**Product**
A battery-powered glass manipulator that a telehandler or forklift carries on its forks. It grips a pane by vacuum and sets it in the opening.

**Who needs it**
Glazing contractors whose panes are too heavy to handle by hand. The host vehicle travels and lifts coarsely. A fitter standing at the opening makes the last moves.

**Targets**
- Payload 1,000 kg.
- Powered lift, reach, luff, swing, tilt and rotate.
- Reach travel 350 mm. Fine lift at least 300 mm at any reach, with the pane kept upright.
- Swing 40° each way. Tilt from lying flat to 15° past upright. A full turn in the pane's own plane.
- At full reach the pane stands at least 1,300 mm ahead of the fork tips.
- Smallest pane 1.7 × 1.7 m.
- Own mass at most 1,200 kg.
- Stands by itself off the forks, in a space 3.0 m long, 1.7 m wide and 1.7 m high.

**Power and safety**
- 24 V, 3 kW, with nothing drawn from the host.
- Ten panes on a charge, with two minutes of powered movement each.
- No axis sinks and no pane drops when power fails.
- EN 13155 on building sites: one vacuum circuit alone holds twice the pane, or the pane has a second hold.

**Must fit**
- Forks up to 175 × 60 mm, 1,200 mm long, at 850 mm centres.
- ISO 2328 type A carriage, which begins 76 mm above the underside of a seated blade.

**Environment**
Outdoors, in rain and site dirt.

**Volume and making**
40 a year. We have a general fabrication and machine shop, with outside foundries, forges, moulders, profile and sheet suppliers, platers, electronics assemblers and fluid-power dealers.

## Design

**What a tonne at arm's length asks**

The pane weighs 9.8 kN, and it hangs well ahead of everything that carries it. Full reach on a level boom is the main load case. The second is the same pane swung 45° aside, which twists the boom. The third is a pane lying flat, which hangs straight off the pads.

At full reach the machine and pane together have their centre about 1.9 m from the mouths of the fork pockets, beyond the fork tips. The base therefore has to be held down at the heel as well as carried.

**Where the boom turns**

A boom hinged at the rear of the base, near the mast, would hold the pane about 2.6 m from its pivot: 25.5 kNm for the pane alone. I put the pivot near the front, 904 mm from the pocket mouths. The pane's face is then 1.80 m away, which makes 17.7 kNm, or about 23 kNm with the moving parts.

The boom's tail runs 700 mm back from the pivot, and a cylinder hung from a mast pushes it down at a lever of 636 to 703 mm. With the boom level that takes 23 kNm / 0.703 m = 33 kN, or 51 bar on a 90 mm bore. I estimate 62 bar in the worst pose. A port relief opens at 80 bar.

The mast pin sits 1,355 mm up, so that the cylinder still fits when the tail is highest. The beacon's top comes to 1,531 mm, under the storage limit.

**Oil or electric screws**

The luff needs most with the pane leaning 28° down, where it hangs farthest out: about 11.9 kNm at a lever of 127 mm, which is 94 kN. Six electric drives of this order would each need a motor, gearing and a brake, most of them out on the arm. One 3 kW pump in the base feeds six actuators instead. Counterbalance valves lock five of them, and a worm holds the sixth.

**The sliding boom**

A 130 × 10 mm square tube slides in a 160 × 8 mm one. At full reach only 364 mm separates the middles of the front and rear bearings, so they carry about 72 and 57 kN. Rollers would put that on lines across the tube walls. Eight nylon pads, 100 × 90 mm, spread it to 72,000 / 9,000 = 8 MPa on average. The front four span the inner tube's flats from corner to corner, and the rear four the full width of the block on its end, so they also take the twist. I estimate 24 to 30 MPa at their edges with the pane swung, still to be tested.

The inner tube sees 21 kNm at the front pads. With a section modulus of 168 cm³ that is 125 MPa, against 355 MPa yield.

At a friction of 0.15 the pads resist with 19 kN, and the slope adds 5 kN. The 63/36 reach cylinder gives 35 kN pulling.

**Luff, swing, tilt and rotate**

- **Luff:** ±20° cancels the boom's ±20°, so the pane stays upright as it rises. The 90 mm cylinder gives 13.0 kNm at its shortest lever against the 11.9 needed.
- **Swing:** a helical rotary actuator gives 5.4 kNm over its whole 90°, where a cylinder's lever would shrink at the ends. With boom and jib both fully raised its axis leans 40°, and a pane swung 45° then asks about 4.0 kNm. The actuator carries the pane on its own taper rollers.
- **Tilt:** the middle of the pane's face lies 446 mm from the tilt pin, so the pane and head ask at most 5.1 kNm. The cylinder gives 5.2 kNm at its shortest lever.
- **Rotate:** a worm slew drive gives 4.8 kNm. That turns a full load gripped 4,800 / 9,810 = 0.49 m off centre.

**Holding the glass**

Four pads of 0.162 m² at 0.75 bar hold 24.3 kN upright at a friction of 0.5, 2.5 times the pane. Fewer, larger pads would lose more when one leaks. Two independent circuits feed diagonal pairs, and each pad has a holding valve. Three pads hold 1.86 times the pane and two hold 1.24 times.

Each pad floats 50 mm on four sprung stems, so it settles on a pane that isn't square to the frame. The stems' tails would strike the jib if the head turned while facing down, so two proximity switches permit rotation only while it is less than 75° down.

**Getting hold of the host**

The pockets are 200 × 100 × 8 mm tube. A 20 mm doubler under each roof leaves 64 mm for a 60 mm fork. An M24 screw clamps each blade, and a sprung bolt shoots behind each heel. The bolt's lug ends 17 mm below the carriage.

**Making forty a year**

Casting the knuckle and yoke would need patterns for a few dozen pieces a year. Laser-cut S355 plate and sawn tube need none, nor does the S690QL plate of the knuckle's cheeks. Welding moves holes, so pin bores are opened and reamed in line afterwards. The lift axis lies 38 mm below the fork tubes and passes through a hole in the boom, which lets one bar run straight across. The cheeks, tip plates, tail lugs, knuckle plates and mount plate have inside corners rounded by 10 to 30 mm.

Pins are chromed 42CrMo4, and the pivot bushes are greased bronze. The two hoods are punched and folded aluminium. Cylinders, slew drive, actuator, pads, valves and power pack are bought.

**Hoses, cables and control**

Twelve quarter-inch hose lines run from the valve bank to the actuators. Those for luff, swing, tilt and rotate hang in loops beside the boom and pass guides at its tip. The hose may be bent to a radius of 50 mm. Vacuum reaches the turning head through a rotary union in the slew drive's bore.

The fitter works by radio. The stop switch cuts the pump's supply, but the vacuum and its alarm stay live. A pressure sensor behind the lift's holding valve, with the measured reach, blocks raising and reaching out under overload.

**Assembly and service**

The base is welded, reamed and coated, then fitted with its power units. The inner boom slides in from the front. Its mouth pads go in from outside under bolted covers, so they can be changed without drawing the boom. Boom, jib, knuckle, yoke with its slew drive, and pad frame follow in that order, then hoses and batteries. The lift pins are tapped for a puller, and batteries come out sideways through the doors.

**Check against the brief**

- **Payload:** met by calculation for the force of all six axes; the nylon pads' edges and the proof load are to be tested. At 180 bar luff has 9% in hand and tilt at least 2%; at the pack's 200 bar it is 14.5 / 11.9 = 1.22 and 5.8 / 5.1 = 1.14 times the need. I estimate 275 MPa in the knuckle's cheeks. EN 13155 asks for twice the load without lasting bend, and S355 plate of 20 mm yields at 345 MPa, a factor of only 1.25. The cheeks are therefore of S690QL plate: 690 / 275 = 2.5, at the price of preheated seams. The standard also asks that three times the load isn't dropped: 3 × 275 = 825 MPa is over the plate's least tensile strength of 770, so the cheeks need a plastic calculation or more section before release.
- **Reach travel:** met, 350 mm.
- **Fine lift:** met, 343 mm with the reach in, where it is least.
- **Swing and tilt:** met, 45° each way, and 102° down to 18° up.
- **Full turn:** met for a pane less than 75° down, missed for a flatter one. The stems' tails must be shortened to clear the jib, or the buyer asked whether a flat pane has to turn.
- **Distance ahead of the fork tips:** met, 1,490 mm with the boom fully raised.
- **Smallest pane:** met; the pads cover 1,420 × 1,455 mm.
- **Mass:** met on an estimate of 1,000 kg; to be weighed.
- **Parking:** met, about 2.5 × 1.5 × 1.53 m. It stands on three fixed feet and the ends of the cross tubes, with an estimated 700 kg on the middle foot. The 10 mm plate above that foot sees 3.4 kN × 85 mm / 3,170 mm³ = 91 MPa, against 355 MPa yield. The machine has no wheels and must be carried.
- **Power:** 24 V met, with nothing drawn from the host, and 3 kW as the motor's output. Ten panes on a charge are to be tested: twenty minutes at 165 A takes 55 of the 110 Ah, and the batteries give less than their rating at such a current.
- **Power failure:** valves, worm, tanks and check valves hold; to be tested.
- **EN 13155:** missed on vacuum alone, 1.24 against 2. On building sites the pane must also be slung from the holes in the pad frame. The slings aren't in the model, and their size and the holes' strength have still to be worked out.
- **Forks and carriage:** met, with 4 mm over the blade and 17 mm under the carriage.
- **Rain and dirt:** to be tested. The four pads press with 48.6 kN, so holding twice the pane takes a friction of 0.40. If wet glass gives less, the pads must grow. Soaked PA6 swells by about 2%, or 0.4 mm on a sliding pad with 0.2 mm of play, so those pads need a plastic that takes up less water.

The overload guard limits moment, not mass, so it passes up to about 1,280 kg held upright on a level boom. One vacuum circuit holds 12.2 kN and such a pane weighs 12.6, so it could slip if the other failed. A stop at 1,100 kg is therefore missed. Before release the guard must take in the arm's angles as well: sensors for lift, luff, swing and tilt, the way of their leads along the boom and the limit for each pose have still to be worked out, and the model has none of them. The error from friction is to be tested. A flat pane gripped off its middle still misleads it, so the fitter must first reckon each pane's mass from its size. The host must be rated for about 2,000 kg with its centre 1.9 m out, and also with it 1.8 m out and 0.3 m aside: a pane swung 45° hangs 0.70 m × sin 45° = 0.5 m off the middle, and the head goes with it.

design.py (build123d, millimetres) builds the pieces and their assembly, and ends with product, the parts list, where each made piece names the folder of its shop programs. Its other words: bodies: what moves as one, the first standing still; joins: how the copies of a body hold; joints: a tree, each at 0 in the pose drawn; stops: copies that meet at the end of a range; loops: pins that close a linkage; couples: gears, screws, belts and cables; springs: their two ends; cables: drawn only; order: each copy with the way it comes from, and how far; show: about six seconds of the product at work; stands: false if it is held, hung or bolted down; mounted: what a wall, door or bench holds; carries: the load of its use; yearly: how many are made in a year; spec: the ratings, loads, sizes and flows of such a product; drives: what moves each axis; tools: tool points with their payload; unit: two parts of one bought reducer or screw. Part 1 of 4:

FILE: design.py
"""Fork-mounted hydraulic glass manipulator, 1,000 kg: lift, reach, luff, swing, tilt and rotate, with four floating vacuum pads."""
from functools import cache
from math import acos, atan2, cos, hypot, radians, sin, tan

from build123d import *


# ---------------------------------------------------------------- Sizes
# Tubes are (width, height, wall); their outside corners have twice the wall as radius, unless a fourth size gives it.
PLATE, HEAVY = 15, 20  # the two thicknesses of load-bearing plate
NOTCH_R, CHEEK_NOTCH_R, MOUNT_NOTCH_R = 20, 30, 10  # inside corners of the plates that carry the pane
RUN, LEAD_IN = 0.08, 0.5  # a pin's play in its bore, the chamfer of a reamed hole
CLEAR = {3: 3.4, 4: 4.5, 5: 5.5, 6: 6.6, 8: 9, 10: 11, 12: 13.5, 16: 17.5}  # clearance holes of metric screws
SUNK_HEAD = {6: 13.4, 16: 30}  # ISO 10642 M6, DIN 7991 M16
PORT, PORT_DEPTH, UNION_THREAD, COUPLING_THREAD = 14, 11, 16, 20  # ISO 6149 M14 x 1.5 oil ports, M16 x 1.5 bulkhead unions, M20 x 1.5 bulkhead couplings
DOWEL, DOWEL_LENGTH, WASHER_T = 12, 28, 3  # ISO 2338; large washers

LIFT, SWING, TILT, ROTATE = 14, -4, -2, 4
# Ranges in degrees and travels in millimetres
LIFT_RANGE, LUFF_RANGE, SWING_RANGE, TILT_RANGE = 20, 20, 45, (-102, 18)
REACH_IN, REACH_OUT, FLOAT = 50, 300, 50

# Base: x forward from the fork tubes' mouths, z from the floor
FORK, FORK_LENGTH, FORK_Y = (200, 100, 8), 1220, 425  # pockets for forks of up to 175 x 60
TOP = 680
UNDER, SIDE = TOP - FORK[1], FORK_Y + FORK[0] / 2
CLAMP_X, CLAMP_THREAD, CLAMP_BOSS, CLAMP_TIP, CLAMP_LENGTH, CLAMP_BAR = 115, 24, (45, 32), 645, 400, (20, 250)
CLAMP_THREAD_LENGTH, CLAMP_SHANK, CLAMP_SPIGOT = 110, 26, 10
ROOF_DOUBLER = ((15, 215), 160, HEAVY)  # backs each pocket's roof under its clamp screw: ends, width, thickness
HEEL_STOP = (-45, (340, 440), 725)  # keeps a fork's shank 35 from the clamp bar's sweep: its face, its sides, its height
LATCH_AT, LATCH_BOLT, LATCH_BODY, LATCH_TRAVEL = (-130, 611), 30, (44, 190), 115  # a sprung bolt shoots behind each fork's heel, under its lower hook
LATCH_BOSS = 36  # keeps the lug 17 under an ISO 2328 type A carriage, which begins 76 above a blade that lies on the pocket's floor
BACK, FRONT = 20, 525  # the cabinets' ends
REAR_BEAM, REAR_BEAM_LENGTH, REAR_BEAM_MITRE = (50, 100, 6), 920, 37
FOOT_BEAM, FOOT_BEAM_LENGTH = (50, 75, 5), 980
MAST, MAST_X, MAST_Y, MAST_TOP = (80, 50, 6), 110, 110, 1410
MAST_PIN, MAST_BOSS, MAST_CAP = (MAST_X, 1355), (50, 32), (90, 280, 10)
KEEPER_PAD = (56, (-48, 27), 12)  # gives the mast pin's keeper its thread: width, ends from the pin, thickness
MAST_CABLE = (-16, 1300, 14)  # the beacon's cable enters the near leg here
BRACE, BRACE_Z, BRACE_LENGTH = (50, 50, 5), 945, 480
RAIL, RAIL_Y, RAIL_END = (50, 100, 6), 160, 860
OUTRIGGER, OUTRIGGER_X = (80, 100, 6), 815
PIVOT, BOOM_RISE = (904, 542), 18  # the lift axis lies so far under the boom's middle that a boring bar passes beneath the fork tubes
PIVOT_EYE = (16, (0, -95))  # a hole in each pivot plate's foot, from the lift axis
STAY_Z, STAY_ANGLE, STAY_LENGTH = 215, 32, 430
STAY_DRAIN = (8, 5)  # in the underside, just above the seam, since the upper end is open to the rain: diameter, place
POST = (50, 50, 4)
FLOOR_Z, FLOOR_T, WALL_T, DECK_T = 170, 10, 6, 6  # thicknesses
INNER = RAIL_Y - RAIL[0] / 2
BAY_TOP = (INNER + RAIL[0], SIDE - FORK[0])  # the gap between rail and fork tube, which walls and decks close
OUTRIGGER_LENGTH = SIDE - FORK[0] - INNER - RAIL[0] - PLATE
CABINET_X, CABINET_H = (BACK + FRONT) / 2, UNDER - FLOOR_Z
BAY_X, BAY_Y = FRONT - BACK - 2 * POST[0], SIDE - INNER - 2 * POST[1]  # clear between the posts
WALL_Y, INNER_WALL_Y, BOX_X = (INNER + SIDE) / 2, 145, FRONT - 5
DECK_Z = TOP + DECK_T
DOOR_T, DOOR_SCREW, DOOR_LIP = 3, (448, 603), (170, 455, 32, 4)
FEET, FOOT_SOLE = [(90, -455), (90, 455), (410, 0)], (120, 140, 10)  # it parks on them; their posts are of the outriggers' tube
PASSAGE, PASSAGE_D = (120, 515), 70  # hoses and cables cross under the mast
BOX_PASSAGE = (-255, 622)  # and come from the control box here

# Covers
COVER_T, TREAD, TREAD_PITCH = 2, (22, 4, 1.2), 34  # tread: length, width and height of a lozenge
COVER, COVER_AT = (832, 180, 104), (490, -228)
COVER_SCREWS = [(x, y) for x in (-394, 394) for y in (-45, 25)]
COVER_SLOT, COVER_SLOT_PITCH, COVER_SLOTS, COVER_NOTCH = (30, 12), 28, 26, (190, 330, 14)
BULKHEAD = (115, 12)
HOOD, HOOD_AT = (510, 262, 160), (405, 268)
HOOD_SCREWS = [(x, y) for x in (-232, 232) for y in (-108, 108)]
PILLAR_D = 16
STOP_AT, STOP_BODY, STOP_SCREWS, STOP_PUSH = (240, 330), 60, (-40, 40), 6
STOP_SHELF, STOP_COLLAR = (110, 80, 150), 13  # the switch stands on the deck, and the hood lifts off over its knob: length, width, height

# What the covers and cabinets hide
BATTERY, BATTERY_AT, BATTERY_POST = (330, 172, 215), (CABINET_X, 426), (135, 60)  # BCI group 31
STRAP_W, STRAP_T, STRAP_Y, STRAP_SCREW, BATTERY_STOP = 40, 3, 440, 187, (200, 25, 5)
FOAM = (200, 25, 6)  # lines the strap and the stops, and is squeezed by a third
BATTERY_PLAY = FOAM[2] * 2 / 3
STRAP_LEG, STRAP_END, STRAP_H = BATTERY[0] / 2 + BATTERY_PLAY, STRAP_SCREW + 13, BATTERY[2] + BATTERY_PLAY
TANK, TANK_X, TANK_Z, TANK_HOLES = (120, 280), 325, (290, 465), [(x, y) for x in (-90, 90) for y in (-72, 72)]
PACK_AT, PACK_SCREWS, PACK_HOLE = (420, 205), (0, 82), (255, 285)
BANK_AT, BANK_PITCH, BANK_SCREWS = (435, -228), 46, [(x, y) for x in (-181, 181) for y in (-55, 30)]
BANK_PORT_Y, BANK_PORT_Z = {"reach": 60, "luff": 30, "swing": 0, "tilt": -30, "rotate": -60, "lift": 15, "pack": -15}, (46, 78)  # the last two at the rear
BANK_HOLES = [(160, -240), (690, -235)]
DECK_CLIP, PLATE_CLIP = (891, -160), (8, 84, 30)  # the hoses' stacked clamps: on the valve deck, and on the far pivot plate with their heading
INLET_AT, INLET_D, EARTH_AT = (-20, 120), 44, (-80, 60)  # in the far cabinet's front wall
INLET_SCREWS = [(u, v) for u in (-24, 24) for v in (-24, 24)]

# Control box: u across it, v up, w forward
BOX, BOX_AT, BOX_T, LID_DEPTH = (280, 326, 122), (-330, 342), 1.5, 24
BOX_GROMMET, GAUGE_AT = (75, 55, 60), (110, 55)
LID_SCREW_U, LID_SCREW_V, LID_SCREW_W, LID_GAP, GASKET = 90, 60, BOX[2] - 12, 0.6, (8, 3)  # the gasket is squeezed by a third
RIVET_NUT = (6, 9.5, 8, 0.5)  # M4: shank and its length, head and its thickness; the head fills the gap under the lid
PUMP_AT, BLOCK_AT, FOOT_PITCH = [(-68, -108), (68, -108)], [(-68, 22), (68, 22)], 54
RECEIVER, RECEIVER_AT, RECEIVER_SCREWS = (185, 225, 112), (12, 10), [(u, v) for u in (-70, 70) for v in (-90, 90)]
KEY_AT, LAMP_AT, SOUNDER_AT, PANEL_HOLE = (-110, -12), (-108, 118), (-108, -62), 22.5
BOARD, BOARD_AT, BOARD_T, STANDOFF = (200, 160), (25, 42), 1.6, 10
BOARD_HOLES = [(u, v) for u in (-95, 0, 95) for v in (-75, 35, 75)]
BOARD_PLUGS = {"supply": (-84, -60, 2), "valves": (-45, 26, 16), "hood": (14, 26, 4), "receiver": (40, 26, 12), "beacon": (80, 26, 2), "circuit 2": (-45, -66, 14), "load": (-14, -66, 5),
               "switches": (16, -66, 8), "circuit 1": (57.5, -66, 10), "panel": (80, -66, 6)}  # x, y on the board, ways; no plug fits another's header
SUPPLY_PITCH, SUPPLY_PEGS = 5.7, [(3.175, v) for v in (-6.17, 6.17)]  # Molex Mega-Fit 76829-0002
CELL_AT, CELL_RIVETS = (8, 65), [(12.3, -17.6), (25.8, 4.7), (39.3, -17.6)]  # MPD BA9VPC holder of the alarm's 9 V cell, from its plus pin
BEACON_SCREWS = [(0, -28), (0, 28)]

# Pins, keepers (after DIN 15058) and flanged bushes
PIN, MAIN_PIN, LIFT_PIN, JIB_PIN_D, PULLER = 30, 40, 50, 60, (12, 22)  # a lift pin is drawn by its thread
PIN_TAIL, PIN_NOSE, PIN_SLOT = 14, 3, 5
KEEPER, KEEPER_HOLES = (24, 60, 6), (-18, 18)
KEEPER_SLOT, SLOT_R = (-0.2, KEEPER[2] + 0.2), 0.5
EYE, EYE_R = 50, 28  # a cylinder's eye
EYE_NIPPLE = (EYE_R, 0, 0)  # greases the pin from the side that carries no load
LUG_Y = EYE / 2 + 1 + PLATE / 2
BUSHES = {"lift": (LIFT_PIN, 58, 30, 75, 5), "jib": (JIB_PIN_D, 70, 45, 84, 5),
          "cheek": (MAIN_PIN, 48, 32, 58, 3), "stem": (16.5, 25, 49.5, 32, 10)}  # bore, seat, length, flange, its thickness
PRESS = {"lift": 0.08, "jib": 0.08, "cheek": 0.07, "stem": 0.06, "pad": 0.1}  # oversize in the seat
GREASE_Z, GREASE_GROOVE = {"lift": 14, "jib": 31, "cheek": HEAVY / 2}, (4, 1)  # a bush's grease hole from the flange; its groove's width and depth

# Boom: x along its middle, from above the lift axis
OUTER, OUTER_ENDS = (160, 160, 8), (-627, 230)
INNER_TUBE, INNER_ENDS = (130, 130, 10, 15), (-462, 465)  # hot-finished, EN 10210: its tight corners leave flats of 100
# The inner boom slides on nylon pads that reach from corner to corner, so that they take the twist of a swung pane as well as its weight.
# Each shim is picked, from none to 4 mm, to leave 0.2 of play whatever the tubes' batch
WEAR_PAD, PAD_R, PAD_EDGE, PAD_PLAY, SHIM_T = (100, 90), 8, 1, 0.2, 2  # across and along the boom
PAD_HOLES, PAD_FEED, PAD_DOWEL = [(-22, 0), (22, 0)], 8, (14, 18)  # grease holes in a mouth pad, dowels under a tail pad; how deep these sit, and their holes
MOUTH_DOUBLER, COVER_BOLT_PITCH, COVER_WAIST = (124, 146, 10), (100, 118), (72, 100)  # the mouth pads go in from outside, under bolted covers
TAIL_BLOCK, CAP_T, DRAIN, CAP_DRAIN = 100, 10, 16, (0, -35)  # a square block on the inner boom's end carries the tail pads
TAIL_END = INNER_ENDS[0] - CAP_T - TAIL_BLOCK
MOUTH_PAD_X, TAIL_PAD_X = OUTER_ENDS[1] - HEAVY - MOUTH_DOUBLER[1] / 2, TAIL_END + WEAR_PAD[1] / 2
TAIL_PAD_T = (OUTER[0] - TAIL_BLOCK) / 2 - OUTER[2] - SHIM_T - PAD_PLAY
MOUTH_PAD_T = (OUTER[0] - INNER_TUBE[0]) / 2 + MOUTH_DOUBLER[2] - SHIM_T - PAD_PLAY
DOUBLER, TOP_DOUBLER, PAD_GREASE_X = (150, 12), (-610, -150), -480  # backs the wall where the top tail pad bears
TRUNNION_BOSS, BORING_HOLE, COLLAR, TAIL_T = (84, 34), 40, (220, (-110, 102)), 10
TAIL_PIN, REACH_BASE, REACH_EYE, LEVER, LEVER_LEAN = (-700, -80), (-375, 132), (422, 132), (64, 32, 185), 22
JIB_PIN, LUFF_BASE, LUFF_EYE = (552, -5), (-212, -222), (-48, -166)  # the eye is measured from the jib's pin
TIP_Y = INNER_TUBE[0] / 2 + PLATE / 2
GUIDE_T, GUIDE_EYE, GUIDE_EYE_D, GUIDE_UNIONS = 8, (33, -70), 46, [(68, -48), (68, -90)]
GUIDE_HOLES = [(GUIDE_EYE[0] + u, GUIDE_EYE[1] + v) for u in (-8, 8) for v in (8, -8)]  # where four hoses lie in the eye
TIED = [(0, 6.2, 6), (-5.8, 0, 2), (0, -6.2, 6)]  # where the vacuum hoses and the switches' lead lie in a cable tie, and their radii

# Jib and wrist
JIB_BOSS, JIB_END, JIB_FLANGE = (96, 118), 124, (210, -168, 10)
SWING_X, ACTUATOR, ACTUATOR_Z = 248, 190, (-180, 10)  # the swing actuator's axis, diameter and flanges
SWING_CHAMBER, SWING_STROKE = (160, 80, 90), 48  # outside, inside and length: its ring piston gives 9,200 Nm at 200 bar, of which the helical splines pass 65%
ACTUATOR_BOLTS, ACTUATOR_DOWELS = [(y, z) for y in (-84, 84) for z in (-145, -85, -25)], [(-28, -25), (28, -25)]
SWING_PCD, SWING_BOLTS, SWING_FLANGE, SWING_SHIM = 120, 10, 156, 1  # the shim is picked to fill the welded knuckle
CHEEK_Y, TRUNNION, TILT_PIN = 105, (115, 155), (305, -168)
CHEEK_NOSE, CHEEK_BOSS, NOSE_GREASE = 38, (66, 12), -30  # its radius; the boss inside it and a nipple's heading
TRUNNION_WAY, TRUNNION_BLOCK = 105, (90, 35, (-35, 40))  # the cheek ends in a bolted block, so that solid trunnions go in: heading; length, width, ends
BLOCK_SCREWS = [(u, TRUNNION_BLOCK[1] / 2 + v) for u in (-33, 33) for v in (-9, 9)]
BLOCK_Y = CHEEK_Y + HEAVY / 2 - TRUNNION_BLOCK[1]
TRUNNION_JOURNAL = (BLOCK_Y - BUSHES["cheek"][4] - 0.5, CHEEK_Y + HEAVY / 2 + 0.5)
# Two proximity switches keep the stems off the jib: the head turns only above 75 degrees of down tilt, and tilts lower only when it is square.
# Each permits only while it sees metal, the tilt crank or a land on the slew ring, and says so on two outputs that must differ
SENSOR, SENSOR_GAP, TILT_SENSOR, HOME_SENSOR = 12, 2, (58, 202), (80, 73, 184)  # M12 x 1; radius and heading from the tilt pin; heading, height and seat on the slew drive
HOME_TRACK, HOME_LAND = (14, 5), 12  # the ring is relieved all round but for the land: width and depth; its length
CLIP_AT, CLIP = (-40, 290), (36, 30, 27, 20)  # the vacuum hoses' clamp on the far yoke arm: sizes and pitch
CLIP_LEAN = 25  # forward, so that the hoses arch over in front of the tilt cylinder and its trunnion block
CRANK_EYE, ARM_Y, MOUNT_X, HEAD_Z = (-60, -104), 126.5, 8, 208  # the tilt cylinder's piston is the end stop: the mount plate stays clear of its gland
MOUNT_ENDS, CRANK_Y, CRANK_TOP, CRANK_BACK = (40, HEAD_Z + 112), 65, 122, (-100, 30)  # a crank's seam ends clear of the slew drive's screws
CRANK_FACE = CRANK_Y + HEAVY / 2
SLEW_T, SLEW_INNER_PCD, SLEW_OUTER_PCD, SLEW_WORM, SLEW_RATIO = 82, 175, 270, (175, 43), 62  # faces of a 223 mm slew drive
HOSE_BRACKET, BRACKET_PORTS = (-38, 8), [(30, 70), (58, 198)]  # its back face and thickness; ports out from the yoke arm, and up
UNION_PORT, UNION_BOSS, UNION_SCREW, SPINDLE, TEE_Y = 55, 24, 50, (44, 36), 11
HUB_D, HUB_PCD, HUB_BOLTS, HUB_DOWELS, FRAME_BOLT = 325, 160, 8, (-55, 55), 16

# Pad frame: x toward the glass, from the middle of the cross tubes
SPINE, SPINE_Y, SPINE_LENGTH, RUNG_T = (50, 50, 5), 125, 1200, 12
RUNG_UNIONS = [(27, -30), (27, 30)]  # the vacuum passes each rung in two bulkhead unions
SLING_HOLE, SLING_HOLES = 22, [(25, -68), (25, 68)]  # take the shackles of the two slings that go round a pane as its second hold (EN 13155)
CROSS, CROSS_LENGTH, ROWS = (50, 50, 4), 1460, (350, 575)
SLEEVE = (20, 3, SPINE[0] + CROSS[0] - 0.1)  # keeps a bolt from crushing the tubes, and is sawn to suit their batch: diameter, wall, length
PAD_Y, STEM_PITCH = (-550, 360), 250
STEM_D, STEM_ENDS, STEM_THREADS, STEM_EDGE, STEM_FLATS = 16, (-153, 147), (68, 38), 1.5, (12, 10)  # the nose bottoms on the pad
SPRING = dict(wire=2, outer=24, active_coils=9, free_length=97)  # wire, coils and free length
PAD_BAR, PAD_BAR_X, PAD_SCREWS = (60, HEAVY, 300), 127, (-60, 60)
PAD, PAD_BACK, PAD_PORT, PAD_THREAD = (320, 530, 43), (270, 478, 22), (85, 185), 18
FRAME_W, FRAME_PLATE = 2 * SPINE_Y - SPINE[1], (290, 240)
SPINE_BACK = -CROSS[0] / 2 - SPINE[0]
HUB_FACE, FRAME_FACE = SLEW_T + HEAVY, SLEW_T + 2 * HEAVY  # from the slew drive's back
HEAD_X = MOUNT_X + FRAME_FACE - SPINE_BACK
STEM_Y = [y + s * STEM_PITCH / 2 for y in PAD_Y for s in (-1, 1)]
ROW_PITCH, PAD_Z = ROWS[1] - ROWS[0], sum(ROWS) / 2
SPRING_SEAT, NUT_16 = CROSS[0] / 2 + BUSHES["stem"][4], 14.8
SPRING_FITTED = round(PAD_BAR_X - NUT_16 - SPRING_SEAT, 1)
GUIDE_NOSE = (19.5, SPRING_FITTED - FLOAT)  # pilots the spring and ends the pad's float
GUIDE_TAIL = (21.5, 63.5)  # makes the guide 150 long, so that a pad that meets the glass with its edge still floats
GUIDE_THREAD, GUIDE_NUT = (24, 1.5, 3, 11), 12  # a thin nut behind the tube carries a pane that hangs flat: diameter, pitch, relief, length; the nut's height


# ---------------------------------------------------------------- Modelling helpers
ADD, CUT = Mode.ADD, Mode.SUBTRACT
ON_FLOOR = (Align.CENTER, Align.CENTER, Align.MIN)


def block(x, y, z, r=0, mode=ADD):
    """A block between two x, two y and two z, its upright edges rounded by r."""
    with BuildSketch(Plane.XY.offset(min(z))) as plan:
        with Locations((sum(x) / 2, sum(y) / 2)):
            RectangleRounded(abs(x[1] - x[0]), abs(y[1] - y[0]), r) if r else Rectangle(abs(x[1] - x[0]), abs(y[1] - y[0]))
    extrude(plan.sketch, abs(z[1] - z[0]), mode=mode)


def both(size):
    return -size / 2, size / 2


def rod(d, a, b, mode=ADD):
    way = Vector(b) - Vector(a)
    with Locations(Plane(a, z_dir=way)):
        Cylinder(d / 2, way.length, align=ON_FLOOR, mode=mode)


def bore(d, a, b):
    rod(d, a, b, CUT)


def holes(d, points):
    with Locations(*points):
        Hole(d / 2)


def lead_in(d, where):
    """Chamfers the mouths of the reamed holes of a diameter, where a test of their centre holds."""
    chamfer(edges().filter_by(GeomType.CIRCLE).filter_by(lambda rim: rim.is_closed and abs(2 * rim.radius - d) < 0.01 and where(rim.arc_center)), LEAD_IN)


def reamed(d, points):
    holes(d, points)
    lead_in(d, lambda centre: min(hypot(centre.X - x, centre.Y - y) for x, y in points) < 0.01)


def sunk_holes(size, points, z, recess=0.25):
    with Locations(*[(x, y, z) for x, y in points]):
        CounterSinkHole(CLEAR[size] / 2, SUNK_HEAD[size] / 2 + recess, counter_sink_angle=90)


def hexagon(flats, z0, z1, mode=ADD):
    with BuildSketch(Plane.XY.offset(z0)) as plan:
        RegularPolygon(flats / 2, 6, major_radius=False)
    extrude(plan.sketch, z1 - z0, mode=mode)


def turned(profile, mode=ADD):
    """Revolves a closed profile of (radius, z) about the z axis."""
    with BuildSketch(Plane.XZ) as half:
        with BuildLine():
            Polyline(*profile, close=True)
        make_face()
    revolve(half.sketch, Axis.Z, mode=mode)


def outline(*corners):
    """A plate's outline, anticlockwise: (x, y) is a corner, (x, y, r) a boss of that radius which the outline wraps."""
    corners = [(*c, 0)[:3] for c in corners]
    edges = []
    for (x0, y0, r0), (x1, y1, r1) in zip(corners, corners[1:] + corners[:1]):
        out = atan2(y1 - y0, x1 - x0) - acos((r0 - r1) / hypot(x1 - x0, y1 - y0))
        edges.append(((x0 + r0 * cos(out), y0 + r0 * sin(out)), (x1 + r1 * cos(out), y1 + r1 * sin(out))))
    with BuildSketch() as shape:
        with BuildLine():
            for (a, b), (c, _), corner in zip(edges, edges[1:] + edges[:1], corners[1:] + corners[:1]):
                Line(a, b)
                if corner[2]:
                    TangentArc(b, c, tangent=Vector(b) - Vector(a))
        make_face()
    return shape.sketch


def plate(sketch, thickness):
    extrude(sketch, thickness / 2, dir=(0, 0, 1), both=True)


def round_notches(r):
    """Rounds the inside corners of a plate's outline."""
    fillet(edges().filter_by(Axis.Z).filter_by(lambda corner: corner.is_interior), r)


def tube(section, start, end, mitres=(0, 0)):
    """Rectangular tube along z. A mitre moves its end by tan(angle) for each millimetre of x."""
    width, height, wall, corner = (*section, 2 * section[2])[:4]
    with BuildSketch(Plane.XY.offset(start - width)) as ring:
        RectangleRounded(width, height, corner)
        RectangleRounded(width - 2 * wall, height - 2 * wall, corner - wall, mode=CUT)
    extrude(ring.sketch, end - start + 2 * width)
    for z, mitre, keep in zip((start, end), mitres, (Keep.TOP, Keep.BOTTOM)):
        split(bisect_by=Plane((0, 0, z), z_dir=(-tan(radians(mitre)), 0, 1)), keep=keep)


def tray(length, width, t, flanges):
    """Folded sheet: a floor on z = 0 with flanges {heading: height} turned up at its edges; inside radius t, corners left open."""
    reach = {0: length / 2, 90: width / 2, 180: length / 2, 270: width / 2}
    flat = {a: reach[a] - 2 * t * (a in flanges) for a in reach}
    block((-flat[180], flat[0]), (-flat[270], flat[90]), (0, t))
    for a, height in flanges.items():
        left, right = (a + 90) % 360, (a + 270) % 360
        edge = Plane.XZ.rotated((0, 0, a))
        with BuildSketch(edge.offset(-flat[left])) as bend:
            with Locations((flat[a], 2 * t)):
                Circle(2 * t)
                Circle(t, mode=CUT)
                Rectangle(2 * t, 2 * t, align=(Align.MIN, Align.MAX), mode=Mode.INTERSECT)
        extrude(bend.sketch, flat[left] + flat[right])
        with BuildSketch(edge.offset(-flat[left])) as wall:
            with Locations((reach[a] - t, 2 * t)):
                Rectangle(t, height - 2 * t, align=(Align.MIN, Align.MIN))
        extrude(wall.sketch, flat[left] + flat[right])


def tread_pattern(length, width, keep_clear):
    """Lozenges (x, y, angle) that alternate by 90 degrees; keep_clear lists (x, y, radius) that stay flat."""
    columns, rows = int((length - 56) // TREAD_PITCH) + 1, int((width - 56) // TREAD_PITCH) + 1
    grid = [((i - (columns - 1) / 2) * TREAD_PITCH, (j - (rows - 1) / 2) * TREAD_PITCH, 45 + 90 * ((i + j) % 2)) for i in range(columns) for j in range(rows)]
    return [g for g in grid if all(hypot(g[0] - x, g[1] - y) > r for x, y, r in keep_clear)]


def emboss_tread(pattern):
    """Presses the lozenges out of a tray's floor, toward -z."""
    length, width, height = TREAD
    with BuildPart(mode=Mode.PRIVATE) as lozenge:
        with BuildSketch():
            SlotOverall(length + 2 * height, width + 2 * height)
        extrude(amount=-height, taper=45)
    for z, mode in ((0, ADD), (COVER_T, CUT)):
        with Locations(*[Location((x, y, z), (0, 0, angle)) for x, y, angle in pattern]):
            add(lozenge.part, mode=mode)


def polar(r, angle, about=(0, 0)):
    return about[0] + r * cos(radians(angle)), about[1] + r * sin(radians(angle))


def circle_of(pcd, count, first=0):
    return [polar(pcd / 2, first + 360 * k / count) for k in range(count)]


def keeper_offset(pin):
    return pin / 2 - PIN_SLOT + 0.2 + KEEPER[0] / 2


def keeper_screws(pin, at, heading):
    return [polar(s, heading + 90, polar(keeper_offset(pin), heading, at)) for s in KEEPER_HOLES]


def pin_hole(pin, at, keeper=None):
    """The bore for a pin and, toward the heading given, the two M8 holes of its keeper."""
    reamed(pin, [at])
    if keeper is not None:
        holes(8, keeper_screws(pin, at, keeper))


KEEPER_WAY = {"mast": 270, "lift": 270, "tail": 45, "reach base": 180, "reach eye": 270 + LEVER_LEAN, "luff base": 20, "luff eye": 10, "jib": 330, "tilt": 108, "crank": 75}


# ---------------------------------------------------------------- Base weldment
@cache
def make_fork_tube():
    with BuildPart() as p:
        tube(FORK, 0, FORK_LENGTH)
        bore(CLAMP_THREAD + 1, (0, 0, CLAMP_X), (0, FORK[1], CLAMP_X))
        door_y = DOOR_SCREW[1] - (TOP + UNDER) / 2
        bore(8, (-FORK[0], door_y, DOOR_SCREW[0]), (FORK[0], door_y, DOOR_SCREW[0]))
    return p.part


def sleeve(outside, inside, length, edge=1):
    with BuildPart() as p:
        Cylinder(outside / 2, length, align=ON_FLOOR)
        Hole(inside / 2)
        chamfer(p.edges().filter_by(GeomType.CIRCLE), edge)
    return p.part


@cache
def make_clamp_boss():
    return sleeve(CLAMP_BOSS[0], CLAMP_THREAD, CLAMP_BOSS[1])


@cache
def make_roof_doubler():
    ends, width, t = ROOF_DOUBLER
    with BuildPart() as p:
        block(ends, both(width), (0, t), 10)
        holes(CLAMP_THREAD, [(CLAMP_X, 0)])
    return p.part


@cache
def make_heel_stop():
    face, (inside, outside), _ = HEEL_STOP
    with BuildPart() as p:
        block((face, BACK), both(outside - inside), both(HEAVY))
    return p.part


@cache
def make_heel_lug():
    with BuildPart() as p:
        plate(outline((110, UNDER), (110, TOP), (-10, TOP), (-60, LATCH_AT[1] + LATCH_BOSS), (*LATCH_AT, LATCH_BOSS), (-20, UNDER)), HEAVY)
        holes(LATCH_BOLT + 1, [LATCH_AT])
    return p.part


@cache
def make_clamp_screw():
    thread, shank, spigot, top = CLAMP_THREAD / 2, CLAMP_SHANK / 2, CLAMP_SPIGOT / 2 - 0.1, CLAMP_LENGTH + CLAMP_BAR[0] - 2
    with BuildPart() as p:
        turned([(0, 0), (thread - 2, 0), (thread, 2), (thread, CLAMP_THREAD_LENGTH + 8), (shank, CLAMP_THREAD_LENGTH + 9), (shank, CLAMP_LENGTH),
                (spigot, CLAMP_LENGTH), (spigot, top - 0.5), (spigot - 0.5, top), (0, top)])
    return p.part


@cache
def make_clamp_bar():
    d, length = CLAMP_BAR
    with BuildPart() as p:
        Cylinder(d / 2, length)
        chamfer(p.edges().filter_by(GeomType.CIRCLE), 2)
        bore(CLAMP_SPIGOT, (-d, 0, 0), (d, 0, 0))
    return p.part


def plain_tube(section, length, mitres=(0, 0)):
    with BuildPart() as p:
        tube(section, 0, length, mitres)
    return p.part


@cache
def make_rear_beam():
    return plain_tube((REAR_BEAM[1], REAR_BEAM[0], REAR_BEAM[2]), REAR_BEAM_LENGTH, (REAR_BEAM_MITRE, -REAR_BEAM_MITRE))


@cache
def make_foot_beam():
    return plain_tube(FOOT_BEAM, FOOT_BEAM_LENGTH)


@cache
def make_rail():
    return plain_tube(RAIL, RAIL_END - BACK)


@cache
def make_outrigger():
    with BuildPart() as p:
        tube(OUTRIGGER, 0, OUTRIGGER_LENGTH)
        bore(6, (0, 0, 60), (0, OUTRIGGER[1], 60))  # vent
    return p.part


@cache
def make_stay():
    """+x is its underside."""
    d, z = STAY_DRAIN
    with BuildPart() as p:
        tube(BRACE, 0, STAY_LENGTH, (-STAY_ANGLE, 0))
        bore(d, (0, 0, z), (BRACE[0], 0, z))
    return p.part


@cache
def make_mast_brace():
    return plain_tube(BRACE, BRACE_LENGTH, (-45, 45))


@cache
def make_cabinet_post():
    return plain_tube(POST, CABINET_H)


def mast_leg(far):
    pin_z, half = MAST_PIN[1] - UNDER, MAST[1]
    with BuildPart() as p:
        tube(MAST, 0, MAST_TOP - UNDER)
        bore(PIN, (0, -half, pin_z), (0, half, pin_z))
        lead_in(PIN, lambda centre: abs(centre.Y) > half / 2 - 1)
        if not far:
            x, z, d = MAST_CABLE
            bore(d, (x, 0, z - UNDER), (x, half, z - UNDER))
    return p.part


@cache
def make_near_mast_leg():
    return mast_leg(False)


@cache
def make_far_mast_leg():
    return mast_leg(True)


@cache
def make_keeper_pad():
    width, ends, t = KEEPER_PAD
    with BuildPart() as p:
        block(both(width), ends, both(t), 5)
        pin_hole(PIN, (0, 0), KEEPER_WAY["mast"])
    return p.part


@cache
def make_mast_boss():
    return sleeve(MAST_BOSS[0], PIN, MAST_BOSS[1])


@cache
def make_mast_cap():
    with BuildPart() as p:
        block(both(MAST_CAP[0]), both(MAST_CAP[1]), (0, MAST_CAP[2]), 4)
        holes(CLEAR[6], BEACON_SCREWS)
        holes(12, [BEACON_GLAND[:2]])  # beacon cable
    return p.part


@cache
def make_pivot_plate():
    top, under, foot = TOP - PIVOT[1], UNDER - PIVOT[1], -107
    with BuildPart() as p:
        plate(outline((-139, top), (-139, under - 10), (-50, -47), (-24, foot, 26), (20, foot, 26), (46, 58), (0, top)), PLATE)
        pin_hole(LIFT_PIN, (0, 0), KEEPER_WAY["lift"])
        holes(6, [PLATE_CLIP[:2]])
        holes(PIVOT_EYE[0], [PIVOT_EYE[1]])
    return p.part


@cache
def make_cabinet_floor():
    with BuildPart() as p:
        block((BACK, FRONT), (INNER, SIDE), both(FLOOR_T))
        block(DOOR_LIP[:2], (SIDE, SIDE + DOOR_T + 1 + DOOR_LIP[3]), both(FLOOR_T))
        holes(8, [(BATTERY_AT[0] + s * STRAP_SCREW, STRAP_Y) for s in (-1, 1)])
    return p.part


@cache
def make_foot_bridge():
    with BuildPart() as p:
        block((FEET[2][0] - 75, FRONT), (-INNER, INNER), both(FLOOR_T))
    return p.part


@cache
def make_foot_post():
    return plain_tube(OUTRIGGER, FLOOR_Z - FLOOR_T - FOOT_SOLE[2])


@cache
def make_foot_sole():
    with BuildPart() as p:
        block(*map(both, FOOT_SOLE[:2]), (0, FOOT_SOLE[2]), 10)
        holes(8, [(0, 0)])  # vents and drains the post
    return p.part


@cache
def make_battery_stop():
    length, height, t = BATTERY_STOP
    with BuildPart() as p:
        block(both(length), (0, height), both(t))
    return p.part


@cache
def make_door_lip():
    with BuildPart() as p:
        block(DOOR_LIP[:2], (0, DOOR_LIP[2]), both(DOOR_LIP[3]))
    return p.part


@cache
def make_inner_wall():
    with BuildPart() as p:
        block((CABINET_X - BAY_X / 2, CABINET_X + BAY_X / 2), (FLOOR_Z, UNDER), both(WALL_T))
        holes(PASSAGE_D, [PASSAGE])
        holes(6, [(TANK_X + u, z + v) for z in TANK_Z for u, v in TANK_HOLES])
    return p.part


def cabinet_wall(tab):
    """Fills the bay between two posts; its tab reaches up to the deck, between two y of the far cabinet."""
    block(both(BAY_Y), (0, CABINET_H), both(WALL_T))
    block([y - WALL_Y for y in tab], (CABINET_H, TOP - FLOOR_Z), both(WALL_T))


def battery_vents():
    with BuildSketch() as vents:
        with Locations(*[(0, CABINET_H - z) for z in (40, 65, 90)]):
            SlotOverall(160, 8)
    extrude(vents.sketch, WALL_T, both=True, mode=CUT)


@cache
def make_end_wall():
    with BuildPart() as p:
        cabinet_wall((BAY_TOP[0], BAY_TOP[1] - HEAVY))
        battery_vents()
    return p.part


@cache
def make_inlet_wall():
    with BuildPart() as p:
        cabinet_wall(BAY_TOP)
        battery_vents()
        holes(INLET_D + 1, [INLET_AT])
        holes(5, [(INLET_AT[0] + u, INLET_AT[1] + v) for u, v in INLET_SCREWS])
        holes(6, [EARTH_AT])
    return p.part


def box_screws():
    return [(u + s * FOOT_PITCH, v) for u, v in PUMP_AT + BLOCK_AT for s in (-1, 1)]


BOX_HANGERS = [(-40, 135), (40, 135)]


@cache
def make_box_wall():
    with BuildPart() as p:  # drawn from inside: its x is the control box's -u
        cabinet_wall(BAY_TOP)
        holes(PASSAGE_D, [(-BOX_PASSAGE[0] - WALL_Y, BOX_PASSAGE[1] - FLOOR_Z)])
        holes(6, [(-u - BOX_AT[0] - WALL_Y, v + BOX_AT[1] - FLOOR_Z) for u, v in box_screws() + BOX_HANGERS])
    return p.part


@cache
def make_valve_deck():
    with BuildPart() as p:
        block((BACK + REAR_BEAM[0], COVER_AT[0] + COVER[0] / 2), (-350, -INNER - 3), (0, DECK_T), 3)
        holes(PASSAGE_D, BANK_HOLES)
        holes(6, [(BANK_AT[0] + x, BANK_AT[1] + y) for x, y in BANK_SCREWS] + [DECK_CLIP])
    return p.part


@cache
def make_pump_deck():
    with BuildPart() as p:
        block((HOOD_AT[0] - HOOD[0] / 2, HOOD_AT[0] + HOOD[0] / 2), (INNER + 2, HOOD_AT[1] + HOOD[1] / 2), (0, DECK_T), 3)
        block((BACK + REAR_BEAM[0], HOOD_AT[0]), (INNER + 2, 350), (0, DECK_T), 3)
        holes(PASSAGE_D, [PACK_HOLE])
        holes(CLEAR[10], [(PACK_AT[0], PACK_AT[1] + y) for y in PACK_SCREWS])
    return p.part


@cache
def make_cover_bulkhead():
    height = COVER[2] - COVER_T
    with BuildPart() as p:
        block(both(BULKHEAD[0]), (0, height), both(BULKHEAD[1]))
        for y in both(COVER_SCREWS[1][1] - COVER_SCREWS[0][1]):
            bore(6, (y, height, 0), (y, height - 14, 0))
    return p.part


@cache
def make_hood_pillar():
    height = HOOD[2] - COVER_T
    with BuildPart() as p:
        Cylinder(PILLAR_D / 2, height, align=ON_FLOOR)
        bore(6, (0, 0, height), (0, 0, height - 14))
    return p.part


@cache
def make_stop_shelf():
    with BuildPart() as p:
        block(both(STOP_SHELF[0]), both(STOP_SHELF[1]), (-DECK_T, 0), 3)
        holes(STOP_BODY + 2, [(0, 0)])
        holes(4, [(x, 0) for x in STOP_SCREWS])
    return p.part


@cache
def make_shelf_leg():
    with BuildPart() as p:
        block(both(STOP_SHELF[1] - 10), (0, STOP_SHELF[2] - DECK_T), both(DECK_T))
    return p.part


# ---------------------------------------------------------------- Doors, covers and control box
@cache
def make_door():
    left, right, top = BACK + POST[0] - 4, FRONT - POST[0] + 2, DOOR_SCREW[1] + 15
    with BuildPart() as p:
        plate(outline((left, FLOOR_Z), (right, FLOOR_Z), (right - 4, top - 4, 4), (BACK + 2, top - 4, 4), (BACK + 2, UNDER - 1, 4), (left, UNDER - 10)), DOOR_T)
        holes(CLEAR[8], [DOOR_SCREW])
    return p.part


@cache
def make_battery_strap():
    t, leg, top, end = STRAP_T, STRAP_LEG, STRAP_H, STRAP_END
    with BuildPart() as p:
        with BuildSketch(Plane.XZ) as section:
            with BuildLine():
                Polyline((-end, 0), (-leg, 0), (-leg, top), (leg, top), (leg, 0), (end, 0), (end, t), (leg + t, t), (leg + t, top + t), (-leg - t, top + t), (-leg - t, t), (-end, t), close=True)
            make_face()
            for x, z, r in ((leg, top, t), (leg + t, t, t), (leg + t, top + t, 2 * t), (leg, 0, 2 * t)):
                fillet(section.vertices().filter_by(lambda v: abs(abs(v.X) - x) + abs(v.Y - z) < 0.01), r)
        extrude(amount=STRAP_W / 2, both=True)
        holes(CLEAR[8], [(-STRAP_SCREW, 0), (STRAP_SCREW, 0)])
    return p.part


# The two covers are drawn as they lie on the punch press, tread down; their y is the machine's -y.
COVER_TREAD = tread_pattern(*COVER[:2], [(x, -y, 24) for x, y in COVER_SCREWS])
STOP_IN_HOOD = (STOP_AT[0] - HOOD_AT[0], HOOD_AT[1] - STOP_AT[1])
HOOD_TREAD = tread_pattern(*HOOD[:2], [(x, y, 24) for x, y in HOOD_SCREWS] + [(*STOP_IN_HOOD, 52)])
COVER_SLOT_X = [(k - (COVER_SLOTS - 1) / 2) * COVER_SLOT_PITCH + 15 for k in range(COVER_SLOTS)]
HOOD_VENTS = [(y, z) for y in (-80, -50, -20, 10) for z in (48, 92)]


@cache
def make_valve_cover():
    length, width, height = COVER
    with BuildPart() as p:
        tray(length, width, COVER_T, {0: 18, 90: height, 270: height})
        with BuildSketch(Plane.XZ.offset(-width / 2)) as slots:
            with Locations(*[(x, height / 2) for x in COVER_SLOT_X]):
                SlotOverall(*COVER_SLOT, rotation=90)
        extrude(slots.sketch, COVER_T, mode=CUT)
        block(COVER_NOTCH[:2], (-width / 2, COVER_T - width / 2), (COVER_NOTCH[2], height), mode=CUT)  # hoses to the boom
        holes(CLEAR[6], [(x, -y) for x, y in COVER_SCREWS])
        emboss_tread(COVER_TREAD)
    return p.part


@cache
def make_pump_hood():
    length, width, height = HOOD
    with BuildPart() as p:
        tray(length, width, COVER_T, dict.fromkeys((0, 90, 180, 270), height))
        with BuildSketch(Plane.YZ) as slots:
            with Locations(*HOOD_VENTS):
                SlotOverall(*COVER_SLOT, rotation=90)
        extrude(slots.sketch, length, both=True, mode=CUT)
        holes(CLEAR[6], HOOD_SCREWS)
        holes(STOP_BODY + 6, [STOP_IN_HOOD])
        emboss_tread(HOOD_TREAD)
    return p.part


def lid_screw_holes(d, w):
    """Two screws go up through the bottom wall and one through each side wall."""
    for u in (-LID_SCREW_U, LID_SCREW_U):
        bore(d, (u, 0, w), (u, -BOX[1], w))
    bore(d, (-BOX[0], LID_SCREW_V, w), (BOX[0], LID_SCREW_V, w))


@cache
def make_control_box():
    width, height, depth = BOX
    with BuildPart() as p:  # mastic closes the upper corners; the lower ones drain it and vent the pumps. All four are drawn open
        tray(width, height, BOX_T, dict.fromkeys((0, 90, 180, 270), depth))
        holes(CLEAR[6], box_screws() + BOX_HANGERS)
        bore(PANEL_HOLE, (-width, *GAUGE_AT), (0, *GAUGE_AT))
        u, w, d = BOX_GROMMET
        bore(d, (u, 0, w), (u, height, w))
        lid_screw_holes(RIVET_NUT[0], LID_SCREW_W)
    return p.part


LID_W = BOX[2] + GASKET[1] * 2 / 3 + BOX_T  # the lid's outer face, from the box's back
RECEIVER_CABLE = (RECEIVER_AT[0], RECEIVER_AT[1] - 70)


@cache
def make_control_lid():
    with BuildPart() as p:  # drawn face down: its x is the box's -u
        tray(BOX[0] + 2 * (BOX_T + LID_GAP), BOX[1] + 2 * (BOX_T + LID_GAP), BOX_T, dict.fromkeys((0, 90, 180, 270), LID_DEPTH))
        holes(4.2, [(-BOARD_AT[0] - u, BOARD_AT[1] + v) for u, v in BOARD_HOLES])
        holes(CLEAR[5], [(-RECEIVER_AT[0] - u, RECEIVER_AT[1] + v) for u, v in RECEIVER_SCREWS])
        holes(12, [(-RECEIVER_CABLE[0], RECEIVER_CABLE[1])])
        holes(PANEL_HOLE, [(-u, v) for u, v in (KEY_AT, LAMP_AT, SOUNDER_AT)])
        lid_screw_holes(CLEAR[4], LID_W - LID_SCREW_W)
    return p.part


@cache
def make_control_board():
    with BuildPart() as p:
        block(both(BOARD[0]), both(BOARD[1]), (0, BOARD_T))
        holes(3.2, BOARD_HOLES)
        with Locations(BOARD_PLUGS["supply"][:2]):
            holes(1.8, [(u, 0) for u in both(SUPPLY_PITCH)])
            holes(3, SUPPLY_PEGS)
        with Locations(CELL_AT):
            holes(2.3, CELL_RIVETS)
    return p.part


PINS = {"Lift pin": (LIFT_PIN, 107), "Mast pin": (PIN, 2 * MAST_Y + MAST[1] + KEEPER_PAD[2]), "Eye pin": (PIN, 2 * LUG_Y + PLATE), "Lever pin": (PIN, 2 * TIP_Y + 3 * PLATE),
        "Wide pin": (PIN, 2 * TIP_Y + PLATE), "Jib pin": (JIB_PIN_D, 2 * TIP_Y + PLATE), "Tilt pin": (MAIN_PIN, 2 * ARM_Y + PLATE), "Crank pin": (PIN, 2 * CRANK_FACE)}  # diameter, grip


@cache
def keeper_pin(name):
    """z = 0 is the face that the keeper lies on; the keeper enters the slot from +x."""
    d, grip = PINS[name]
    with BuildPart() as p:
        with Locations((0, 0, -grip - PIN_NOSE)):
            Cylinder((d - RUN) / 2, grip + PIN_NOSE + PIN_TAIL, align=ON_FLOOR)
        chamfer(p.edges().filter_by(GeomType.CIRCLE), 2)
        block((d / 2 - PIN_SLOT, d), both(d), KEEPER_SLOT, mode=CUT)
        fillet(p.edges().filter_by(Axis.Y), SLOT_R)
    return p.part


@cache
def make_lift_pin():
    with BuildPart() as p:
        add(keeper_pin("Lift pin"))
        bore(PULLER[0], (0, 0, PIN_TAIL), (0, 0, PIN_TAIL - PULLER[1]))
    return p.part


def make_mast_pin():
    return keeper_pin("Mast pin")


def make_eye_pin():
    return keeper_pin("Eye pin")


def make_lever_pin():
    return keeper_pin("Lever pin")


def make_wide_pin():
    return keeper_pin("Wide pin")


def make_jib_pin():
    return keeper_pin("Jib pin")


def make_tilt_pin():
    return keeper_pin("Tilt pin")


def make_crank_pin():
    return keeper_pin("Crank pin")


@cache
def make_keeper():
    with BuildPart() as p:
        block(both(KEEPER[0]), both(KEEPER[1]), (0, KEEPER[2]), 3)
        holes(CLEAR[8], [(0, y) for y in KEEPER_HOLES])
    return p.part


GUIDE_THREAD_Z = [-BUSHES["stem"][2] - GUIDE_THREAD[2] - z for z in (GUIDE_THREAD[3], 0)]


def bush_profile(kind):
    """z = 0 is the underside of the flange. A pivot's bush is bored as much too wide as the press closes it."""
    d, seat, length, flange, t = BUSHES[kind]
    r, out = (d + PRESS[kind] * (kind != "stem")) / 2, (seat + PRESS[kind]) / 2
    low, top, tail, nose = -length, t, [(out - 0.4, -length), (out, 1 - length)], []
    if kind == "stem":
        low, top, back, front = low - GUIDE_TAIL[1], t + GUIDE_NOSE[1], GUIDE_TAIL[0] / 2, GUIDE_NOSE[0] / 2
        crest, start = GUIDE_THREAD[0] / 2, GUIDE_THREAD_Z[0]
        tail = [(back - 0.5, low), (back, low + 0.5), (back, start), (crest, start + crest - back), (crest, -length), (out, 0.5 - length)]
        nose = [(front, t), (front, top - 0.5), (front - 0.5, top)]
    return [(r + 0.5, low), *tail, (out, 0), (flange / 2, 0), (flange / 2, t - 0.5), (flange / 2 - 0.5, t), *nose, (r + 0.5, top), (r, top - 0.5), (r, low + 0.5)]


def bush(kind):
    with BuildPart() as p:
        turned(bush_profile(kind))
        if kind in GREASE_Z:
            z, (width, depth) = -GREASE_Z[kind], GREASE_GROOVE
            bore(BUSHES[kind][0] + 2 * depth, (0, 0, z - width / 2), (0, 0, z + width / 2))
            bore(3, (0, 0, z), (0, LIFT_PIN, z))
    return p.part


@cache
def make_lift_bush():
    return bush("lift")


@cache
def make_jib_bush():
    return bush("jib")


@cache
def make_cheek_bush():
    return bush("cheek")


@cache
def make_stem_guide():
    start, end = GUIDE_THREAD_Z[1], -BUSHES["stem"][2]
    with BuildPart() as p:
        add(bush("stem"))
        turned([(GUIDE_TAIL[0] / 2, start), (GUIDE_THREAD[0], start), (GUIDE_THREAD[0], end), (GUIDE_TAIL[0] / 2, end)], CUT)  # the thread's relief
    return p.part


# ---------------------------------------------------------------- Telescopic boom
COVER_BOLTS = [(u, v) for u in both(COVER_BOLT_PITCH[0]) for v in both(COVER_BOLT_PITCH[1])]

def through_walls(d, across, z):
    """Holes in all four walls of a boom."""
    bore(d, (across, -OUTER[0], z), (across, OUTER[0], z))
    bore(d, (-OUTER[0], across, z), (OUTER[0], across, z))


def pad_outline(play=0):
    with BuildSketch() as shape:
        RectangleRounded(WEAR_PAD[0] + 2 * play, WEAR_PAD[1] + 2 * play, PAD_R + play)
    return shape.sketch


@cache
def make_outer_boom():
    with BuildPart() as p:
        tube(OUTER, *OUTER_ENDS)
        for wall in (Plane.XZ, Plane.YZ):
            extrude(Pos(0, 0, MOUTH_PAD_X) * (wall * pad_outline(PAD_PLAY)), OUTER[0], both=True, mode=CUT)
        for u, v in COVER_BOLTS:
            through_walls(12, u, MOUTH_PAD_X + v)
        bore(BORING_HOLE, (-OUTER[0], -BOOM_RISE, 0), (OUTER[0], -BOOM_RISE, 0))  # one bar opens both bushes' seats
        bore(6, (0, 0, PAD_GREASE_X), (0, OUTER[1], PAD_GREASE_X))
    return p.part


@cache
def make_inner_boom():
    with BuildPart() as p:
        tube(INNER_TUBE, *INNER_ENDS)
    return p.part


@cache
def make_tail_block():
    """z = 0 is the middle of its pads."""
    r, rear, floor = TAIL_BLOCK / 2, TAIL_END - TAIL_PAD_X, TAIL_BLOCK / 2 - PAD_DOWEL[1]
    with BuildPart() as p:
        block(both(TAIL_BLOCK), both(TAIL_BLOCK), (rear, rear + TAIL_BLOCK))
        holes(DRAIN, [CAP_DRAIN])
        for across, _ in PAD_HOLES:
            for s in (-1, 1):
                bore(DOWEL, (across, s * r, 0), (across, s * floor, 0))
                bore(DOWEL, (s * r, across, 0), (s * floor, across, 0))
        lead_in(DOWEL, lambda centre: max(abs(centre.X), abs(centre.Y)) > r - 1)
    return p.part


def wear_pad(thickness):
    extrude(pad_outline(), thickness)
    chamfer(edges().group_by(Axis.Z)[-1], PAD_EDGE)


@cache
def make_mouth_pad():
    """The outer boom's wall takes its drag; whichever way round it lies, grease reaches its face through one of the holes."""
    with BuildPart() as p:
        wear_pad(MOUTH_PAD_T)
        holes(PAD_FEED, PAD_HOLES)
    return p.part


@cache
def make_tail_pad():
    """Two dowels take its drag; they end 8 under its face."""
    with BuildPart() as p:
        wear_pad(TAIL_PAD_T)
        holes(DOWEL - PRESS["pad"], PAD_HOLES)
    return p.part


@cache
def make_pad_shim():
    with BuildPart() as p:
        extrude(pad_outline(), SHIM_T)
        holes(CLEAR[DOWEL], PAD_HOLES)
    return p.part


@cache
def make_top_doubler():
    with BuildPart() as p:
        block(TOP_DOUBLER, both(DOUBLER[0]), (0, DOUBLER[1]))
        holes(6, [(PAD_GREASE_X, 0)])  # grease nipple
    return p.part


@cache
def make_mouth_doubler():
    width, length, t = MOUTH_DOUBLER
    with BuildPart() as p:
        block(both(width), both(length), (0, t))
        extrude(pad_outline(PAD_PLAY), t, mode=CUT)  # a plug in both windows locates it for welding
        holes(12, COVER_BOLTS)
    return p.part


@cache
def make_pad_cover():
    """The notch in either end clears the reach cylinder."""
    (width, length, _), (notch, waist) = MOUTH_DOUBLER, COVER_WAIST
    with BuildPart() as p:
        block(both(width), both(length), (0, HEAVY), 12)
        for s in (-1, 1):
            block(both(notch), (s * waist / 2, s * length), (0, HEAVY), 10, CUT)
        holes(CLEAR[12], COVER_BOLTS)
        holes(6, PAD_HOLES[1:])  # grease nipple
    return p.part


@cache
def make_mouth_collar():
    with BuildPart() as p:
        block(both(COLLAR[0]), COLLAR[1], (0, HEAVY), 28)
        block(both(OUTER[0] + 0.4), both(OUTER[1] + 0.4), (0, HEAVY), 2 * OUTER[2], CUT)  # cut to suit the tube's batch
    return p.part


@cache
def make_tail_plate():
    with BuildPart() as p:
        block(both(OUTER[0]), both(OUTER[1]), (0, TAIL_T), 2 * OUTER[2])
        holes(DRAIN, [(0, -55)])
    return p.part


@cache
def make_boom_cap():
    with BuildPart() as p:
        block(both(INNER_TUBE[0] - 10), both(INNER_TUBE[1] - 10), (0, CAP_T), 15)
        holes(DRAIN, [CAP_DRAIN])
    return p.part


@cache
def make_tail_lug():
    root = OUTER_ENDS[0] - TAIL_T - TAIL_PIN[0]
    with BuildPart() as p:
        plate(outline((0, 0, 36), (root, 6), (root, 150), (root - 14, 150), (26, 50)), PLATE)
        round_notches(NOTCH_R)
        pin_hole(PIN, (0, 0), KEEPER_WAY["tail"])
    return p.part


@cache
def make_reach_lug():
    root = OUTER[1] / 2 + DOUBLER[1] - REACH_BASE[1]
    with BuildPart() as p:
        plate(outline((0, 0, 30), (-40, 30), (-65, root + 10), (-65, root), (32, root)), PLATE)
        pin_hole(PIN, (0, 0), KEEPER_WAY["reach base"])
    return p.part


@cache
def make_trunnion_boss():
    d, length = TRUNNION_BOSS
    with BuildPart() as p:
        add(sleeve(d, BUSHES["lift"][1], length))
        bore(6, (0, 0, length - GREASE_Z["lift"]), (0, d, length - GREASE_Z["lift"]))  # grease nipple
    return p.part


@cache
def make_tip_plate():
    with BuildPart() as p:
        plate(outline((*LUFF_BASE, 44), (325, -195), (410, -90), (*JIB_PIN, 64), (576, 68), (373, 68), (286, -60), (286, -117), (230, -136), (-60, -140)), PLATE)
        round_notches(NOTCH_R)
        pin_hole(PIN, LUFF_BASE, KEEPER_WAY["luff base"])
        pin_hole(JIB_PIN_D, JIB_PIN, KEEPER_WAY["jib"])
    return p.part


def reach_lever(keeper):
    width, over, under = LEVER
    with BuildPart() as p:
        block(both(width), (-under, over), both(PLATE), 6)
        pin_hole(PIN, (0, 0), keeper)
    return p.part


@cache
def make_near_reach_lever():
    return reach_lever(None)


@cache
def make_far_reach_lever():
    return reach_lever(KEEPER_WAY["reach eye"] - LEVER_LEAN)


@cache
def make_hose_guide():
    with BuildPart() as p:
        plate(outline((0, 0), (0, -84), (22, -96, 8), (76, -98, 8), (76, -40, 8), (14, 0)), GUIDE_T)
        holes(GUIDE_EYE_D, [GUIDE_EYE])
        holes(UNION_THREAD + 0.6, GUIDE_UNIONS)
    return p.part


# ---------------------------------------------------------------- Jib and knuckle
@cache
def make_jib_boss():
    d, length = JIB_BOSS
    with BuildPart() as p:
        add(sleeve(d, BUSHES["jib"][1], length))
        for z in (GREASE_Z["jib"], length - GREASE_Z["jib"]):
            bore(6, (0, 0, z), (0, d, z))  # grease nipples
    return p.part


@cache
def make_jib_side():
    with BuildPart() as p:
        plate(outline((0, 0, 62), (-2, -125), (JIB_END, -135), (JIB_END, 2)), PLATE)
        holes(JIB_BOSS[0] + 0.4, [(0, 0)])
    return p.part


def luff_horn(keeper):
    with BuildPart() as p:
        plate(outline((-86, -129), (-64, -204), (JIB_END, -155), (JIB_END, -90), (-2, -90)), PLATE)
        pin_hole(PIN, LUFF_EYE, keeper)
    return p.part


@cache
def make_near_luff_horn():
    return luff_horn(None)


@cache
def make_far_luff_horn():
    return luff_horn(KEEPER_WAY["luff eye"])


@cache
def make_jib_flange():
    with BuildPart() as p:
        block(both(JIB_FLANGE[0]), (JIB_FLANGE[1] + JIB_PIN[1], JIB_FLANGE[2] + JIB_PIN[1]), (0, HEAVY), 20)
        holes(CLEAR[16], ACTUATOR_BOLTS)
        reamed(DOWEL, ACTUATOR_DOWELS)
    return p.part


SWING_CIRCLE = circle_of(SWING_PCD, SWING_BOLTS, 18)


@cache
def make_swing_shim():
    with BuildPart() as p:
        Cylinder(SWING_FLANGE / 2, SWING_SHIM, align=ON_FLOOR)
        holes(CLEAR[16], SWING_CIRCLE)
    return p.part


@cache
def make_knuckle_plate():
    half = CHEEK_Y - HEAVY / 2
    with BuildPart() as p:
        plate(outline((0, 0, 84), (95, -half), (142, -half), (142, -58), (84, -46), (84, 46), (142, 58), (142, half), (95, half)), HEAVY)
        round_notches(NOTCH_R)
        holes(CLEAR[16], SWING_CIRCLE)
    return p.part


@cache
def make_cheek():
    length, _, (foot, _) = TRUNNION_BLOCK
    rear, front = (polar(s, TRUNNION_WAY - 90, polar(foot - HEAVY, TRUNNION_WAY, TRUNNION)) for s in both(length))
    with BuildPart() as p:
        plate(outline(rear, (95, 40), (95, ACTUATOR_Z[0] - HEAVY - 4), (*TILT_PIN, CHEEK_NOSE), (248, -128), front), HEAVY)
        round_notches(CHEEK_NOTCH_R)
        reamed(BUSHES["cheek"][1], [TILT_PIN])
        bore(6, (*TILT_PIN, 0), (*polar(CHEEK_NOSE + 1, NOSE_GREASE, TILT_PIN), 0))  # grease nipple
        holes(SENSOR, [polar(*TILT_SENSOR, TILT_PIN)])
    return p.part


@cache
def make_cheek_boss():
    with BuildPart() as p:
        Cylinder(CHEEK_BOSS[0] / 2, CHEEK_BOSS[1], align=ON_FLOOR)
        reamed(BUSHES["cheek"][1], [(0, 0)])
    return p.part


@cache
def make_trunnion_seat():
    length, width, _ = TRUNNION_BLOCK
    with BuildPart() as p:
        block(both(length), (0, width), (-HEAVY, 0))
        holes(10, BLOCK_SCREWS)
    return p.part


@cache
def make_trunnion_block():
    """y = 0 is its inner face."""
    length, width, ends = TRUNNION_BLOCK
    with BuildPart() as p:
        block(both(length), (0, width), ends)
        bore(BUSHES["cheek"][1], (0, 0, 0), (0, width, 0))
        lead_in(BUSHES["cheek"][1], lambda centre: True)
        holes(CLEAR[10], BLOCK_SCREWS)
        bore(6, (0, GREASE_Z["cheek"], 0), (0, GREASE_Z["cheek"], ends[1]))  # grease nipple
    return p.part


# ---------------------------------------------------------------- Yoke
SLEW_FIXED, SLEW_TURNING = circle_of(SLEW_INNER_PCD, 16)[:15], circle_of(SLEW_OUTER_PCD, 16, 11.25)
UNION_SCREWS = [(0, -UNION_SCREW), (0, UNION_SCREW)]


@cache
def make_mount_plate():
    """About the axis of rotation; z = 0 is the face that carries the slew drive, and +z points back."""
    half, neck, shoulder, (foot, top) = ARM_Y - PLATE / 2, 90, 75 - HEAD_Z, (z - HEAD_Z for z in MOUNT_ENDS)
    with BuildPart() as p:
        extrude(outline((-neck, foot), (neck, foot), (neck, shoulder), (half, shoulder), (half, top), (-half, top), (-half, shoulder), (-neck, shoulder)), HEAVY)
        round_notches(MOUNT_NOTCH_R)
        sunk_holes(16, [(-x, y) for x, y in SLEW_FIXED], HEAVY)
        sunk_holes(6, UNION_SCREWS, HEAVY)
        holes(UNION_BOSS + 1, [(-UNION_PORT, 0), (UNION_PORT, 0)])
    return p.part


def yoke_arm(keeper):
    with BuildPart() as p:
        plate(outline((0, 0, 36), (MOUNT_X - 2, 64), (MOUNT_X - 2, MOUNT_ENDS[1]), (-32, 350, 8), (-80, MOUNT_ENDS[1], 8)), PLATE)  # its rear corner passes under the trunnion's washer
        pin_hole(MAIN_PIN, (0, 0), keeper)
        if keeper:
            holes(6, [CLIP_AT])
    return p.part


@cache
def make_near_yoke_arm():
    return yoke_arm(None)
